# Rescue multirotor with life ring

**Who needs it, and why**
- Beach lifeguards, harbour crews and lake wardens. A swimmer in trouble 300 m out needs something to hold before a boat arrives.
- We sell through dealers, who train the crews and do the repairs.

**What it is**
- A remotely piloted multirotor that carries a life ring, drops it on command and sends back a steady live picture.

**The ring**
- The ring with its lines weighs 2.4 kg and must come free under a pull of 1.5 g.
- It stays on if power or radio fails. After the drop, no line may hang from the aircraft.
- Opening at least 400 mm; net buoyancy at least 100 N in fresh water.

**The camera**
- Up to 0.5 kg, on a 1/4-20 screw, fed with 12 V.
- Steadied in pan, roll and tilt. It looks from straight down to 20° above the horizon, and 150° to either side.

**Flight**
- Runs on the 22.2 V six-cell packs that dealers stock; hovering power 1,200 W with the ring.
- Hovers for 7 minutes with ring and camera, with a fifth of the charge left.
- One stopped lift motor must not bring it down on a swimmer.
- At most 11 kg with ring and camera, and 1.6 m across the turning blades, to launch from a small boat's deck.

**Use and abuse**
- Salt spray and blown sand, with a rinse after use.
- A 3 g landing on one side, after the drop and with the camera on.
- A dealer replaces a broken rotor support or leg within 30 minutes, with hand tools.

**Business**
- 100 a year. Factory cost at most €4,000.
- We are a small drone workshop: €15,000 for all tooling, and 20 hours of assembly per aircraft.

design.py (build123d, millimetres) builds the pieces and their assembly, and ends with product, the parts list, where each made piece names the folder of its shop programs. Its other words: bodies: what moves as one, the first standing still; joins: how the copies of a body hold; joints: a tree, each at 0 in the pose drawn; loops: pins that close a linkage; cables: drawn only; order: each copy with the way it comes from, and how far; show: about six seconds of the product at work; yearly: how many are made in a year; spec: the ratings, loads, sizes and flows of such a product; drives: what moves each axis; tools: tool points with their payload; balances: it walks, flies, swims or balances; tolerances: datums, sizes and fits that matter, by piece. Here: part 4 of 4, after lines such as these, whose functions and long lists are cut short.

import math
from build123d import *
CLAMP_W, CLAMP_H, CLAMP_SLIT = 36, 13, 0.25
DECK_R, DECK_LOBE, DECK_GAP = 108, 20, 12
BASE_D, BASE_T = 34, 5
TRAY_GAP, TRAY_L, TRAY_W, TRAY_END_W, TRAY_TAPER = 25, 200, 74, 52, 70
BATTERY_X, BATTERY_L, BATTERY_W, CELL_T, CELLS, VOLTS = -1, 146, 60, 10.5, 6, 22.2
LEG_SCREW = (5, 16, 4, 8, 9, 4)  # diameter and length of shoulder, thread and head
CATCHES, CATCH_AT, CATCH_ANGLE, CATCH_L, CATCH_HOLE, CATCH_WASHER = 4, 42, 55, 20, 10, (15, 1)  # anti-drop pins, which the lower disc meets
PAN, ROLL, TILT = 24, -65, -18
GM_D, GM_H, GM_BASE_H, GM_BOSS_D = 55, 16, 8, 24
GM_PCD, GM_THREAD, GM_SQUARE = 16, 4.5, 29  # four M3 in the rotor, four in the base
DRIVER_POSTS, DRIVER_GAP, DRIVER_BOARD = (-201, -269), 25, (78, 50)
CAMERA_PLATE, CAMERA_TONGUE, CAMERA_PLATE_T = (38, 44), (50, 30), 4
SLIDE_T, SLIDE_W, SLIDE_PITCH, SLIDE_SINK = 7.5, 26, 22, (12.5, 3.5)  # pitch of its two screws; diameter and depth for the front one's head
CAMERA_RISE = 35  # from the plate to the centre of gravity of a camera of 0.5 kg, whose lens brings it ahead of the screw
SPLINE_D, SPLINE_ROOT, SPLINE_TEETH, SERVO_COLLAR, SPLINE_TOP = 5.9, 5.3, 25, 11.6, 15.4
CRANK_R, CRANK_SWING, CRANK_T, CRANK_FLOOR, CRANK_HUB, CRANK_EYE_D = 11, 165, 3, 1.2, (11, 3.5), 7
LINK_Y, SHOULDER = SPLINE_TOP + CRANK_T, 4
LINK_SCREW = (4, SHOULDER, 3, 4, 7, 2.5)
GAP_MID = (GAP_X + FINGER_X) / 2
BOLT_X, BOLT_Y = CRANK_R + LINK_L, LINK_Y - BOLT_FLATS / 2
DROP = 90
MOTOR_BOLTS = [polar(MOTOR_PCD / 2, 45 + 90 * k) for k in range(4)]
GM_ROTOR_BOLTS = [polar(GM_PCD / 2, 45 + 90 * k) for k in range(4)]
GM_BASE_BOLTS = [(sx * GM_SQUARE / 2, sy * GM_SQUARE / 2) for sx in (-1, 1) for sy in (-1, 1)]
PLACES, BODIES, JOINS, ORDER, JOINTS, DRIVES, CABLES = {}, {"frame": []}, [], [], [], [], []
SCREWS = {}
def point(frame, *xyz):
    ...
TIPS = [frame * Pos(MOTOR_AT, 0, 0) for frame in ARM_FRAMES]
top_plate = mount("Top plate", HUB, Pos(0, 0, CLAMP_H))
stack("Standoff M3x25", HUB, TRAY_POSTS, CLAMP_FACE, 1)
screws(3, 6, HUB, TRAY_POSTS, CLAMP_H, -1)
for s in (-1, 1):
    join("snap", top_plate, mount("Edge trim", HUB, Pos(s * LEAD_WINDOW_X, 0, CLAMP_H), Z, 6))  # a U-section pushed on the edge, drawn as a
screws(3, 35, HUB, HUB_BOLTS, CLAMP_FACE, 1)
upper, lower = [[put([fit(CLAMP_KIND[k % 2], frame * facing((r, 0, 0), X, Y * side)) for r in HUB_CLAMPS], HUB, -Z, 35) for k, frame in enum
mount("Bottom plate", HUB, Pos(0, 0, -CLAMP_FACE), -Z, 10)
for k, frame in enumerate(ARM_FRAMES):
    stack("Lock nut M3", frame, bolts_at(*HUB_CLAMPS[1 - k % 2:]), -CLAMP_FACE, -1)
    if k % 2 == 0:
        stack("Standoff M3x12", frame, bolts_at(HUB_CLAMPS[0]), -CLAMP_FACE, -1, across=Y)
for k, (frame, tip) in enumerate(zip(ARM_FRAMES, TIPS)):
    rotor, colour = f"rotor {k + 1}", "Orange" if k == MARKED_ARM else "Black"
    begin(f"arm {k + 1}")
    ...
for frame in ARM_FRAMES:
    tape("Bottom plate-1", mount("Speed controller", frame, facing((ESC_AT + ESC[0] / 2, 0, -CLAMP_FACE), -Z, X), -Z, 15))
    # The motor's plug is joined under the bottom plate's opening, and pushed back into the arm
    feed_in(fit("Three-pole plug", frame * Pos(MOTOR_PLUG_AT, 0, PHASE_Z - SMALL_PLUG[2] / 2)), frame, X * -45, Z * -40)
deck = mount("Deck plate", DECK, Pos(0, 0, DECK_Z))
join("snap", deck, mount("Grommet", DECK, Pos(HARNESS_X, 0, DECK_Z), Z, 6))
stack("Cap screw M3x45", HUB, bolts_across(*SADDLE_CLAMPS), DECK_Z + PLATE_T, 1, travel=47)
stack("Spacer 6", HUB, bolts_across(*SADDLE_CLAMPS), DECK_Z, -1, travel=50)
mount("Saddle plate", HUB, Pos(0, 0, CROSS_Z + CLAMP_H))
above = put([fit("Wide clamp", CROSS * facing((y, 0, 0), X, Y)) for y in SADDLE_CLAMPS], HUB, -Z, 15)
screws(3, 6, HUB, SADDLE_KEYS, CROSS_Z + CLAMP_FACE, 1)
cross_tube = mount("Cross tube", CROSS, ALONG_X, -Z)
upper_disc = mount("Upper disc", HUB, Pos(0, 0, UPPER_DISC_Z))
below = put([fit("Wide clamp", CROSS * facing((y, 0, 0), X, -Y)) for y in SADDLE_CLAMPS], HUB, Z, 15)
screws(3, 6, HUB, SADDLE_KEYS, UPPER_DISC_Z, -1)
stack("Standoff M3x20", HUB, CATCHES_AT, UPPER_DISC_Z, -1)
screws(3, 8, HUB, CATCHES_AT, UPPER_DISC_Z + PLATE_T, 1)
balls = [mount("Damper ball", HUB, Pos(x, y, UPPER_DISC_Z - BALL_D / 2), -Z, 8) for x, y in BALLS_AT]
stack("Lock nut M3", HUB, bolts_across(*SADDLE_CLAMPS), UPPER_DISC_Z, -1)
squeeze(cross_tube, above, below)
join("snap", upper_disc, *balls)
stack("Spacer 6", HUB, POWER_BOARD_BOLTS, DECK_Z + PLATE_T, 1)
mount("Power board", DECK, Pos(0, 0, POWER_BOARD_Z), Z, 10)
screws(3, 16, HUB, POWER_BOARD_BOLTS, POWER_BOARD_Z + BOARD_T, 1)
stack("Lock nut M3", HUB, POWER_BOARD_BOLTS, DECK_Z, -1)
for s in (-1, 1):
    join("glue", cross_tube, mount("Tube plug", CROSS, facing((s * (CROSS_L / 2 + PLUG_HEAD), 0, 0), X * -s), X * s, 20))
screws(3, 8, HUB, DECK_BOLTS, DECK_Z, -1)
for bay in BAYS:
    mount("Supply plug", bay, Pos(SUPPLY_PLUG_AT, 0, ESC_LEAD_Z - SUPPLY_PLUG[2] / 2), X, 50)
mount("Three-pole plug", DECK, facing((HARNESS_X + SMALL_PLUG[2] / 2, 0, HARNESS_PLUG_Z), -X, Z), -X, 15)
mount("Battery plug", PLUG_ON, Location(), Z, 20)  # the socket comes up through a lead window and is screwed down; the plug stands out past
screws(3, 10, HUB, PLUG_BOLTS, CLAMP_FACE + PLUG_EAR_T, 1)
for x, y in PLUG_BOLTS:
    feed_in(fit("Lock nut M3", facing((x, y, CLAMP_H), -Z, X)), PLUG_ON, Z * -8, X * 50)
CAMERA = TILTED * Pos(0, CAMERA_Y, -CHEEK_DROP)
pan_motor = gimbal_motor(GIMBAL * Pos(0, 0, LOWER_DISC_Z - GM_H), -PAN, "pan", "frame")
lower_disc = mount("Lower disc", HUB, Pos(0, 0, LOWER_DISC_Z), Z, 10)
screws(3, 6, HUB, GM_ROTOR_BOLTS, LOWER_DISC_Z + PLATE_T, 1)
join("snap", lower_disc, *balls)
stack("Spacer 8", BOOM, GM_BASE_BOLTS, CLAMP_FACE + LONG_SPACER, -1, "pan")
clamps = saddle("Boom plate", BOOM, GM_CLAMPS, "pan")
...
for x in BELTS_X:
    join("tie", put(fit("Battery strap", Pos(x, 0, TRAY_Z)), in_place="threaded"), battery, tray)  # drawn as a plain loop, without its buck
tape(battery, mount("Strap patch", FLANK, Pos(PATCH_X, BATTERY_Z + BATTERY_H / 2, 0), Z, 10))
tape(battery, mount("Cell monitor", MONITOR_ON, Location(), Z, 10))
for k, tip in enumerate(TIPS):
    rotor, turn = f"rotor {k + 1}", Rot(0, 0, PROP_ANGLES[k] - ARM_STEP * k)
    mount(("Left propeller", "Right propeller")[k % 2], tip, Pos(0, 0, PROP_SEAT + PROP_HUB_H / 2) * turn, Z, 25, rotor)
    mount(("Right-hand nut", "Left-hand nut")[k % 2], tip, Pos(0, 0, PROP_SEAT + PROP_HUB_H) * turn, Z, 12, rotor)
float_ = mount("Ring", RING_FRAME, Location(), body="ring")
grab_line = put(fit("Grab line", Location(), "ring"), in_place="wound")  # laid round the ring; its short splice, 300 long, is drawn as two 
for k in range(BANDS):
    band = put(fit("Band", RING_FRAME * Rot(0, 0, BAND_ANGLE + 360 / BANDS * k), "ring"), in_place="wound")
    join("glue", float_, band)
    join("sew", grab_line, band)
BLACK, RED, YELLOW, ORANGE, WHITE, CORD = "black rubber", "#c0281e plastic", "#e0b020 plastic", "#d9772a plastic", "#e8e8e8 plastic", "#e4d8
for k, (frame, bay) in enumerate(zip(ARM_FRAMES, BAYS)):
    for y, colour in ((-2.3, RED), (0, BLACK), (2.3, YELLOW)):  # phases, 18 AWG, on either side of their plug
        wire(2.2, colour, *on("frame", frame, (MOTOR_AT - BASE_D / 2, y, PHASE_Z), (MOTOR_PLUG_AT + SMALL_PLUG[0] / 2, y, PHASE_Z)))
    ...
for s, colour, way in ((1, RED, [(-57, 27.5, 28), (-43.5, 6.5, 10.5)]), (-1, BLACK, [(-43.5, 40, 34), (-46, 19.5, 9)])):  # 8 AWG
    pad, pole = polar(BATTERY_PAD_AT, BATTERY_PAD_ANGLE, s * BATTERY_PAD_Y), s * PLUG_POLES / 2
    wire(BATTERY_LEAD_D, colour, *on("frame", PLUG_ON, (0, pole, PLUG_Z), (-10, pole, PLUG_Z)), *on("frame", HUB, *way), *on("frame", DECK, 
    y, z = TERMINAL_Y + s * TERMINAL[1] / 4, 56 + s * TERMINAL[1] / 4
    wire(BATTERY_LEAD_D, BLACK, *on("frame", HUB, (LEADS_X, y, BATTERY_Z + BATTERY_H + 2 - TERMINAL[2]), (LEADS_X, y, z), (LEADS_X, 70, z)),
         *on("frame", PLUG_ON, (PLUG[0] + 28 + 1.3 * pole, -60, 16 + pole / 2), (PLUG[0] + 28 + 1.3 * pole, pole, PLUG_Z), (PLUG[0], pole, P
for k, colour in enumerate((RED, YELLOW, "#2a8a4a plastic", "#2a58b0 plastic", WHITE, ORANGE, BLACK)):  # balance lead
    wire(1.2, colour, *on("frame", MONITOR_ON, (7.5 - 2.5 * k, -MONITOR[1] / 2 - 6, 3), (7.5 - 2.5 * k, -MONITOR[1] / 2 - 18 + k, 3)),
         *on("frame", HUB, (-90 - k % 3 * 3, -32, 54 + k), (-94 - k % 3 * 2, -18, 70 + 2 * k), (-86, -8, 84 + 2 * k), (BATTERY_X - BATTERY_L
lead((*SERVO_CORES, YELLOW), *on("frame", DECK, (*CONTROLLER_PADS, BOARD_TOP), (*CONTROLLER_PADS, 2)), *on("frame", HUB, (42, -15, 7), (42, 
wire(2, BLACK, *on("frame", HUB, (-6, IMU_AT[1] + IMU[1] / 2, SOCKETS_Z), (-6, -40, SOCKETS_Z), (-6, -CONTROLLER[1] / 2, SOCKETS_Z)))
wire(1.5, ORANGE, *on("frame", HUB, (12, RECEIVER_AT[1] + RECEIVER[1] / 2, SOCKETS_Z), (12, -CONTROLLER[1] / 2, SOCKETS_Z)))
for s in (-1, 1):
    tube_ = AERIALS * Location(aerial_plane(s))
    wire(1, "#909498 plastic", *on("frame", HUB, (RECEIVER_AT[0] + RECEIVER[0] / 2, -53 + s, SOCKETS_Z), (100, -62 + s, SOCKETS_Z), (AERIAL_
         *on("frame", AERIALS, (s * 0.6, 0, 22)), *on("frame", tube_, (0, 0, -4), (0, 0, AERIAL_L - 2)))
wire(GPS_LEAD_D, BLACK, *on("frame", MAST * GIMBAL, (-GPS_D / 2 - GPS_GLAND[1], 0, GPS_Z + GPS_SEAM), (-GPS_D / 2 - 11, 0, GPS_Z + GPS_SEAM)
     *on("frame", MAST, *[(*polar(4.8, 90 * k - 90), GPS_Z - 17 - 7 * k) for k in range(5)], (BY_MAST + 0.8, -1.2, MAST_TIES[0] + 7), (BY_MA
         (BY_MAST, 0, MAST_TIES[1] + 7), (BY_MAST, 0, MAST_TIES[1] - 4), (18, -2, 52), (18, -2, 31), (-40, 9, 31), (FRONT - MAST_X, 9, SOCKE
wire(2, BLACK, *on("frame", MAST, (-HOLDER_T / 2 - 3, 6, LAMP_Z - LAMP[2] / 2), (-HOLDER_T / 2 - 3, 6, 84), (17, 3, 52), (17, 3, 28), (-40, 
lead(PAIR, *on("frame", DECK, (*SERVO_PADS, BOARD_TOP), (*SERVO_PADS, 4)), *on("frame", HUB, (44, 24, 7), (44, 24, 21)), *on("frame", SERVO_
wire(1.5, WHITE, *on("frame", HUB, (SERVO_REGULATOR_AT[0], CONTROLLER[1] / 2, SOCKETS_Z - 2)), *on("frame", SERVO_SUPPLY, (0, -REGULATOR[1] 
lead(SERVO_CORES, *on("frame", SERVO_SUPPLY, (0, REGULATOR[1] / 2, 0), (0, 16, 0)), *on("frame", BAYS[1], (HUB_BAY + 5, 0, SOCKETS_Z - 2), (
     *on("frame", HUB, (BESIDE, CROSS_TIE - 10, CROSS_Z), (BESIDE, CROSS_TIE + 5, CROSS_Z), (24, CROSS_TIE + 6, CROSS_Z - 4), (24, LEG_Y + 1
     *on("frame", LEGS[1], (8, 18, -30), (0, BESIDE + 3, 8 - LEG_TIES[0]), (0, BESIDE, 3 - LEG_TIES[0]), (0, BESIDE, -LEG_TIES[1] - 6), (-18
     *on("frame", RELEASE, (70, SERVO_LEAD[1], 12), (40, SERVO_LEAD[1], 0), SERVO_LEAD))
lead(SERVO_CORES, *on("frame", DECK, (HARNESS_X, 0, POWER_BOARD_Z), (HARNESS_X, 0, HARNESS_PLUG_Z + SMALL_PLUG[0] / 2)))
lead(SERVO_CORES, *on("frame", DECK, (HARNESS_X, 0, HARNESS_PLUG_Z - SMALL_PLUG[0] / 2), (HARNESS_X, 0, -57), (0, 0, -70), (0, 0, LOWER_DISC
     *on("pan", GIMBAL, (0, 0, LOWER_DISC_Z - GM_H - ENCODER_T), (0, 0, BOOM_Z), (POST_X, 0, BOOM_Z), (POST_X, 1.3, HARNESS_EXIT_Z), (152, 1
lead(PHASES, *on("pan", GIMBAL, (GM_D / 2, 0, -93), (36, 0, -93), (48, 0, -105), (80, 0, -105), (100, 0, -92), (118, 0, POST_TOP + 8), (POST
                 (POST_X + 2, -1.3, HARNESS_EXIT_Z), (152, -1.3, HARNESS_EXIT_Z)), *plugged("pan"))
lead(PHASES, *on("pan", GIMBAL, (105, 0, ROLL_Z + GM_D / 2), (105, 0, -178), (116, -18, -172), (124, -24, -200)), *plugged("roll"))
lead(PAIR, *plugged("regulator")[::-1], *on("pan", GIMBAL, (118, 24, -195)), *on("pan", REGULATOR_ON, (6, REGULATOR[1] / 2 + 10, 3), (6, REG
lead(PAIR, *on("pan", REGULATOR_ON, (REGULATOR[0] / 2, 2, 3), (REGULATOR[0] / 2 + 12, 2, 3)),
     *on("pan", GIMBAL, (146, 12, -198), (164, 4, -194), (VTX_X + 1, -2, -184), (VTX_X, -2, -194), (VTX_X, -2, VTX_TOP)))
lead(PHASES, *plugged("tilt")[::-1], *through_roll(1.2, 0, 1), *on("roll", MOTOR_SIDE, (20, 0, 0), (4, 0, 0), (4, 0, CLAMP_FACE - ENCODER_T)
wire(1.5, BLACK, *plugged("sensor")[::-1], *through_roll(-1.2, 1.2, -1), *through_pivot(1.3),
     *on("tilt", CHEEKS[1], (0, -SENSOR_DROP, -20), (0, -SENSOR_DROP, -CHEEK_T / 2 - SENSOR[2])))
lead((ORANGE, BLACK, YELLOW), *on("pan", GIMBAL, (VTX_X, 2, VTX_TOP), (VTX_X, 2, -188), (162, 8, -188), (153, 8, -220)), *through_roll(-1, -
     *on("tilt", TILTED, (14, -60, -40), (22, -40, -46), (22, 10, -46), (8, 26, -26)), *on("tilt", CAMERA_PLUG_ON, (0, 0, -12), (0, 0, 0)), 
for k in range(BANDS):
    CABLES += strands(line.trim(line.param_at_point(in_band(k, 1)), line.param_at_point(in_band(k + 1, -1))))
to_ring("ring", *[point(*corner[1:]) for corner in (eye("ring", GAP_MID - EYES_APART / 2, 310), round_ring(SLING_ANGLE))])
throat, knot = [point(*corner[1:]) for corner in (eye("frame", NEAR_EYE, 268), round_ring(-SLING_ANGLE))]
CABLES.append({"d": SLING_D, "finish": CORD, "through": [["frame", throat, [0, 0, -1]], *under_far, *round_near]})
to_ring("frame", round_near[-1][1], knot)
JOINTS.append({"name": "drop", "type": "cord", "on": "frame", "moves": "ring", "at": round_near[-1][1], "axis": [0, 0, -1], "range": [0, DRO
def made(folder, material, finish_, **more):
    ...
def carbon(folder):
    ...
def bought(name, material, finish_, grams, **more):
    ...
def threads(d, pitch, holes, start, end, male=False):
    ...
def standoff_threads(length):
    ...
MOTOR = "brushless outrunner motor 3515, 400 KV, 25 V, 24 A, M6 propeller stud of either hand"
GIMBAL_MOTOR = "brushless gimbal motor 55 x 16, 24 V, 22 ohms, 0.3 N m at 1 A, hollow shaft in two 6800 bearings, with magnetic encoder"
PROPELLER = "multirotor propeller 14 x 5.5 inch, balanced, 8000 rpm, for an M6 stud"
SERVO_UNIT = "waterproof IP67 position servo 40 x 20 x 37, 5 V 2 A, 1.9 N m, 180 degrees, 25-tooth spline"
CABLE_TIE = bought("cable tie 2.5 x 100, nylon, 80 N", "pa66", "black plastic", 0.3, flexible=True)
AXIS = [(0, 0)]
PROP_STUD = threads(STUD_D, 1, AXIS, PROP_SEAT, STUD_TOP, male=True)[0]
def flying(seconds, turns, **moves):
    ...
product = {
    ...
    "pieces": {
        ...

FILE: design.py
        "Power board": made("power_board", "FR4", "black plastic"),
        "Battery tray": carbon("battery_tray"),
        "Battery cushion": made("battery_cushion", "foam", "black foam"),
        "Foam pad": made("foam_pad", "foam", "black foam"),
        "Mast": carbon("mast"),
        "Mast foot": made("mast_foot", "aluminium 6061-T6", "#d0203a anodised"),
        "Mast seat": made("mast_seat", "aluminium 6061-T6", "aluminium"),
        "Lamp holder": made("lamp_holder", "PA12", "black plastic"),
        "Aerial base": made("aerial_base", "PA12", "white plastic"),
        "Aerial tube": made("aerial_tube", "PVC", "#e02a3a plastic"),
        "Saddle plate": carbon("saddle_plate"),
        "Cross tube": carbon("cross_tube"),
        "Tube plug": made("tube_plug", "aluminium 6061-T6", "black anodised"),
        "Leg lug": made("leg_lug", "aluminium 6061-T6", "black anodised"),
        "Leg socket": made("leg_socket", "aluminium 6061-T6", "black anodised"),
        "Leg": carbon("leg"),
        "Tee": made("tee", "PA12", "black plastic"),
        "Leg plug": made("leg_plug", "PA12", "black plastic"),
        "Skid sleeve": carbon("skid_sleeve"),
        "Skid": carbon("skid"),
        "Bumper": made("bumper", "rubber EPDM", "black rubber"),
        "Upper disc": carbon("upper_disc"),
        "Lower disc": carbon("lower_disc"),
        "Boom plate": carbon("boom_plate"),
        "Boom": carbon("boom"),
        "Corner plate": carbon("corner_plate"),
        "Rear plate": carbon("rear_plate"),
        "Post": carbon("post"),
        "Post plate": carbon("post_plate"),
        "Gimbal board": made("gimbal_board", "FR4", "black plastic"),
        "Roll plate": carbon("roll_plate"),
        "Roll tube": carbon("roll_tube"),
        "Gusset": carbon("gusset"),
        "Motor arm": carbon("motor_arm"),
        "Pivot arm": carbon("pivot_arm"),
        "Tilt motor plate": carbon("tilt_motor_plate"),
        "Encoder guard": carbon("encoder_guard"),
        "Pivot plate": carbon("pivot_plate"),
        "Bearing housing": made("bearing_housing", "aluminium 6061-T6", "black anodised"),
        "Pivot pin": made("pivot_pin", "stainless steel 316", "stainless steel"),
        "Tilt cheek": made("tilt_cheek", "aluminium 6061-T6", "black anodised"),
        "Camera tube": carbon("camera_tube"),
        "Camera plate": made("camera_plate", "aluminium 6061-T6", "black anodised"),
        "Slide plate": made("slide_plate", "aluminium 6061-T6", "black anodised", threads=threads(6.35, 1.27, [(SLIDE_PITCH, 0)], 0, SLIDE_T)),
        "Transmitter cradle": made("transmitter_cradle", "PA12", "black plastic"),
        "Release body": made("release_body", "PA12", "black plastic"),
        "Release cover": made("release_cover", "PA12", "black plastic"),
        "Guide bush": made("guide_bush", "acetal (POM)", "black plastic"),
        "Release link": made("release_link", "acetal (POM)", "black plastic"),
        "Release pin": made("release_pin", "stainless steel 316", "stainless steel"),
        "Ring": made("ring", "foam", "#f2f1ee plastic"),
        "Motor base": bought(MOTOR, "aluminium 7075", "black anodised", 16, threads=threads(3, 0.5, MOTOR_BOLTS, 0, BASE_T)),
        "Motor windings": bought(MOTOR, "copper on silicon steel", "copper", 74),
        "Motor bearing": bought(MOTOR, "bearing steel", "steel", 1),
        "Right-hand motor bell": bought(MOTOR, "aluminium and steel", "#2c2c2e anodised", 56, threads=[PROP_STUD]),
        "Left-hand motor bell": bought(MOTOR, "aluminium and steel", "#2c2c2e anodised", 56, threads=[{**PROP_STUD, "left": True}]),
        "Left propeller": bought(f"{PROPELLER}, anticlockwise", "PA6-GF30", "#77797b plastic", 32),
        "Right propeller": bought(f"{PROPELLER}, clockwise", "PA6-GF30", "#77797b plastic", 32),
        "Speed controller": bought("brushless speed controller 40 A, 6 cells, opto", "circuit board in heat-shrink sleeve", "black plastic", 30),
        "Flight controller": bought("multirotor flight controller, 5 V 2 W, 8 motor and 4 servo outputs", "ABS", "#8d9094 plastic", 45),
        "Inertial unit": bought("damped inertial unit with barometer, 5 V, CAN", "aluminium", "#a4a7aa paint", 60),
        "Receiver": bought("radio control receiver 2.4 GHz, 5 V, two aerials", "ABS", "#c4c6c8 plastic", 14),
        "GPS": bought("GPS and compass puck, 5 V, CAN", "ABS", "#e6e6e2 plastic", 28),
        "Status lamp": bought("LED status lamp for a flight controller, 5 V", "ABS", "#35373a plastic", 10),
        "Battery": bought("lithium polymer battery pack, 6 cells, 22.2 V 10 Ah 25 C, with 8 AWG leads and balance lead", "lithium polymer", "#c3c4cc plastic", 1270),
        "Battery strap": bought("hook-and-loop battery strap 10 x 400, with buckle", "fabric", "black fabric", 5),
        "Strap patch": bought("self-adhesive hook patch 22 x 46", "fabric", "black fabric", 1),
        "Cell monitor": bought("cell monitor with display and buzzers, 2 to 8 cells", "circuit board in heat-shrink sleeve", "#55505a plastic", 9),
        "Battery plug": bought("anti-spark plug and flanged socket, 8 mm pins, 25 V, 180 A, 300 A peak", "PA66", "black plastic", 45),
        "Supply plug": bought("keyed plug and socket XT60, 25 V, 30 A, 60 A peak", "PA66", "black plastic", 7),
        "Three-pole plug": bought("keyed plug and socket MR30, 25 V, 15 A, 30 A peak", "PA66", "black plastic", 3),
        "Servo regulator": bought("in-line servo regulator 25 V to 5 V 3 A, short-circuit proof", "circuit board in heat-shrink sleeve", "black plastic", 8),
        "Damper ball": bought("gimbal damper ball 14 x 14, 300 g", "rubber", "black rubber", 2),
        "Gimbal motor base": bought(GIMBAL_MOTOR, "aluminium", "black anodised", 32, threads=threads(3, 0.5, GM_BASE_BOLTS, 0, 5)),
        "Gimbal motor windings": bought(GIMBAL_MOTOR, "copper on silicon steel", "copper", 58),
        "Gimbal motor bearing": bought(GIMBAL_MOTOR, "bearing steel", "steel", 5),
        "Gimbal motor encoder": bought(GIMBAL_MOTOR, "aluminium", "aluminium", 4),
        "Gimbal motor rotor": bought(GIMBAL_MOTOR, "aluminium and steel", "#8a8d92 anodised", 42, threads=threads(3, 0.5, GM_ROTOR_BOLTS, GM_H, GM_H - GM_THREAD)),
        "Pivot bearing outer ring": {"bought": "BEARING 688"},
        "Pivot bearing inner ring": {"bought": "BEARING 688"},
        "Camera regulator": bought("step-down regulator 25 V to 12 V 2 A", "circuit board in heat-shrink sleeve", "black plastic", 8),
        "Camera sensor": bought("inertial sensor for a gimbal, 3.3 V, I2C", "ABS", "#35373a plastic", 3),
        "Camera plug": bought("three-pole socket MR30, 12 V", "PA66", "#e6c81e plastic", 2),
        "Camera screw": bought("camera screw 1/4-20 x 9, slotted", "stainless steel", "stainless steel", 4, threads=threads(6.35, 1.27, AXIS, 0, -CAMERA_PLATE_T - 5, male=True)),
        "Camera nut": bought("thin nut 1/4-20", "stainless steel", "blackened steel", 2, threads=threads(6.35, 1.27, AXIS, 0, 4)),
        "Video transmitter": bought("video transmitter 5.8 GHz, 12 V 2 W, SMA, with 12 V outlet for the camera", "aluminium", "#c9c6bf paint", 22),
        "Transmitter tie": CABLE_TIE,
        "Lead tie": CABLE_TIE,
        "Mast tie": CABLE_TIE,
        "Grommet": bought("rubber grommet, hole 8, bore 6, for a wall of 2", "rubber", "black rubber", 0.2),
        "Tube grommet": bought("rubber grommet, hole 8, bore 6, for a wall of 1", "rubber", "black rubber", 0.2),
        "Edge trim": bought("rubber edge trim for a plate of 2, 160 long", "rubber", "black rubber", 1),
        "Servo case": bought(SERVO_UNIT, "pa6, glass-filled", "black plastic", 58.8),
        "Servo output": bought(SERVO_UNIT, "brass", "brass", 1.2, threads=threads(3, 0.5, AXIS, SPLINE_TOP, SPLINE_TOP - 6)),
        "Release crank": bought("aluminium servo arm, 25-tooth spline, M3 hole at 11", "aluminium", "black anodised", 1.5, threads=threads(3, 0.5, [(CRANK_R, 0)], CRANK_T, 0)),
        "Leg screw": bought("shoulder screw 5 x 16, M4", "stainless steel", "stainless steel", 5, threads=threads(4, 0.7, AXIS, 0, -LEG_SCREW[3], male=True)),
        "Shoulder screw": bought("shoulder screw 4 x 4, M3", "stainless steel", "stainless steel", 1.3, threads=threads(3, 0.5, AXIS, 0, -LINK_SCREW[3], male=True)),
        "Grab line": bought("three-strand rope 10 mm, polypropylene, 3 m", "rope", CORD, 136),
        "Band": bought("polyester webbing 90 x 0.8, 0.5 m, 10 kN", "fabric", "#f2560f fabric", 22),
        "Standoff M3x12": bought("hexagon standoff M3 x 12, female-female, aluminium", "aluminium", "black anodised", 0.7, threads=standoff_threads(DECK_GAP)),

        "Standoff M3x20": bought("hexagon standoff M3 x 20, female-female, aluminium", "aluminium", "black anodised", 1.2, threads=standoff_threads(CATCH_L)),
        "Standoff M3x25": bought("hexagon standoff M3 x 25, female-female, aluminium", "aluminium", "black anodised", 1.5, threads=standoff_threads(TRAY_GAP)),
        "Nylon standoff M3x25": bought("hexagon standoff M3 x 25, female-female, nylon", "pa66", "white plastic", 0.6, threads=standoff_threads(DRIVER_GAP)),
        "Spacer 6": bought("aluminium round spacer M3 x 6, plain, outside 6", "aluminium", "black anodised", 0.33),
        "Spacer 8": bought("aluminium round spacer M3 x 8, plain, outside 6", "aluminium", "plain aluminium", 0.44),
        "Cap screw M3x40": {"bought": "ISO4762 M3x40", "material": "stainless steel A4", "finish": "blackened steel"},
        "Cap screw M3x45": {"bought": "ISO4762 M3x45", "material": "stainless steel A4", "finish": "blackened steel"},
        "Flat screw M3x10": {"bought": "ISO10642 M3x10", "material": "stainless steel A4", "finish": "blackened steel"},
        "Washer M3": {"bought": "ISO7089 M3", "material": "stainless steel A4"},
        "Catch washer": bought("penny washer M3, 15 x 1", "stainless steel", "stainless steel", 1.3),
        "Lock nut M3": {"bought": "ISO10511 M3", "material": "stainless steel A4", "finish": "stainless steel"},
        "Lock nut M4": {"bought": "ISO10511 M4", "material": "stainless steel A4", "finish": "stainless steel"},
        **{piece: {"bought": f"ISO7380 M{d}x{length}", "material": "stainless steel A4", "finish": "stainless steel" if length == 32 else "blackened steel"} for piece, (d, length) in SCREWS.items()},
    },
    "bodies": BODIES,
    "joins": JOINS,
    "joints": JOINTS,
    "loops": [{"between": ["release link", "release pin"], "at": point(SERVO, BOLT_X, 0, LINK_Y + SHOULDER / 2), "axis": [0, 1, 0]}],
    "drives": DRIVES,
    "tolerances": {"together": [["Leg lug", "Leg socket"]]},  # each is reamed from its seat in the same jig, before it is bonded, so that any socket fits any lug
    "tools": [
        {"on": "Slide plate-1", "at": point(CAMERA, 0, 0, CLAMP_H + CAMERA_PLATE_T + SLIDE_T + CAMERA_RISE), "payload_kg": 0.5},
        {"on": "Release body-1", "at": point(RELEASE, GAP_MID, BOLT_Y, 0), "payload_kg": 2.4},
    ],
    # 22.2 V, 55 A hovering, 160 A at full throttle and 172 A with every drive at its peak: battery (250 A), 8 AWG leads, anti-spark plug (180 A, the isolator),
    #   power board (180 A); from there through a 30 A fuse, a 14 AWG pair and an XT60 plug to each of the eight 40 A speed controllers (21 A each at 0.5 N m), and
    #   three 18 AWG phases through an MR30 plug and the arm to its motor. A white two-core lead brings each controller its pulses from the flight controller.
    # 5 V, 3 A, of which 1 A is used: the power board's fused step-down converter, by a four-core lead (5 V, ground, battery voltage, gimbal commands) to the
    #   flight controller, which feeds the inertial unit, GPS and compass, status lamp and receiver by a cable each.
    # 5 V, 3 A, for the release servo alone (2 A at stall): its own 2 A fuse on the power board, the servo regulator, and the lead down the far leg. Only pulses
    #   come from the flight controller, so a jammed or shorted servo can't pull the flight electronics down.
    # 22.2 V, 3 A, fused on the power board: the harness through the pan shaft to the gimbal board; its third core carries the commands on. Three bridges drive
    #   the pan, roll and tilt motors (1 A each) and read their encoders, by one cable a motor; the camera sensor's four-core cable passes the roll shaft and the pivot pin.
    # 12 V, 2 A: the camera regulator, fed from the gimbal board, to the video transmitter; from there 12 V, ground and video go the sensor's way to the camera plug.
    # The pack has no cut-off, which would drop the aircraft: the flight controller turns home on low voltage, and the cell monitor on the balance lead sounds.
    # There are no brakes; the radio's disarm command stops the rotors, and the release stays shut without power.
    "cables": CABLES,
    "order": ORDER,
    "show": [
        flying(1.5, 4, roll=-ROLL, tilt=-TILT),
        flying(1.5, 8, pan=100, tilt=-30),
        flying(1.5, 12, pan=-PAN, tilt=-70 - TILT),
        flying(0.8, 14, release=CRANK_SWING),
        flying(0.8, 16, drop=DROP),
    ],
    "spec": {
        "grams": 9400,
        "volts": VOLTS,
        "watts": 1200,  # hovering with the ring
        "work": [{"drive": "release", "by": "motor", "out": "release pin", "travel": 21, "newtons": 30, "rated": 600}],  # drawn dry, under the ring at 1.5 g
        "loads": [  # one rotor's full thrust, and the ring at 1.5 g
            {"on": "Black motor mount-1", "newtons": 23, "way": [0, 0, 1], "at": point(TIPS[0], 0, 0, 0)},
            {"on": "Release pin-1", "newtons": 35, "way": [0, 0, -1], "at": point(RELEASE, GAP_MID, BOLT_Y, 0)},
        ],
    },
}
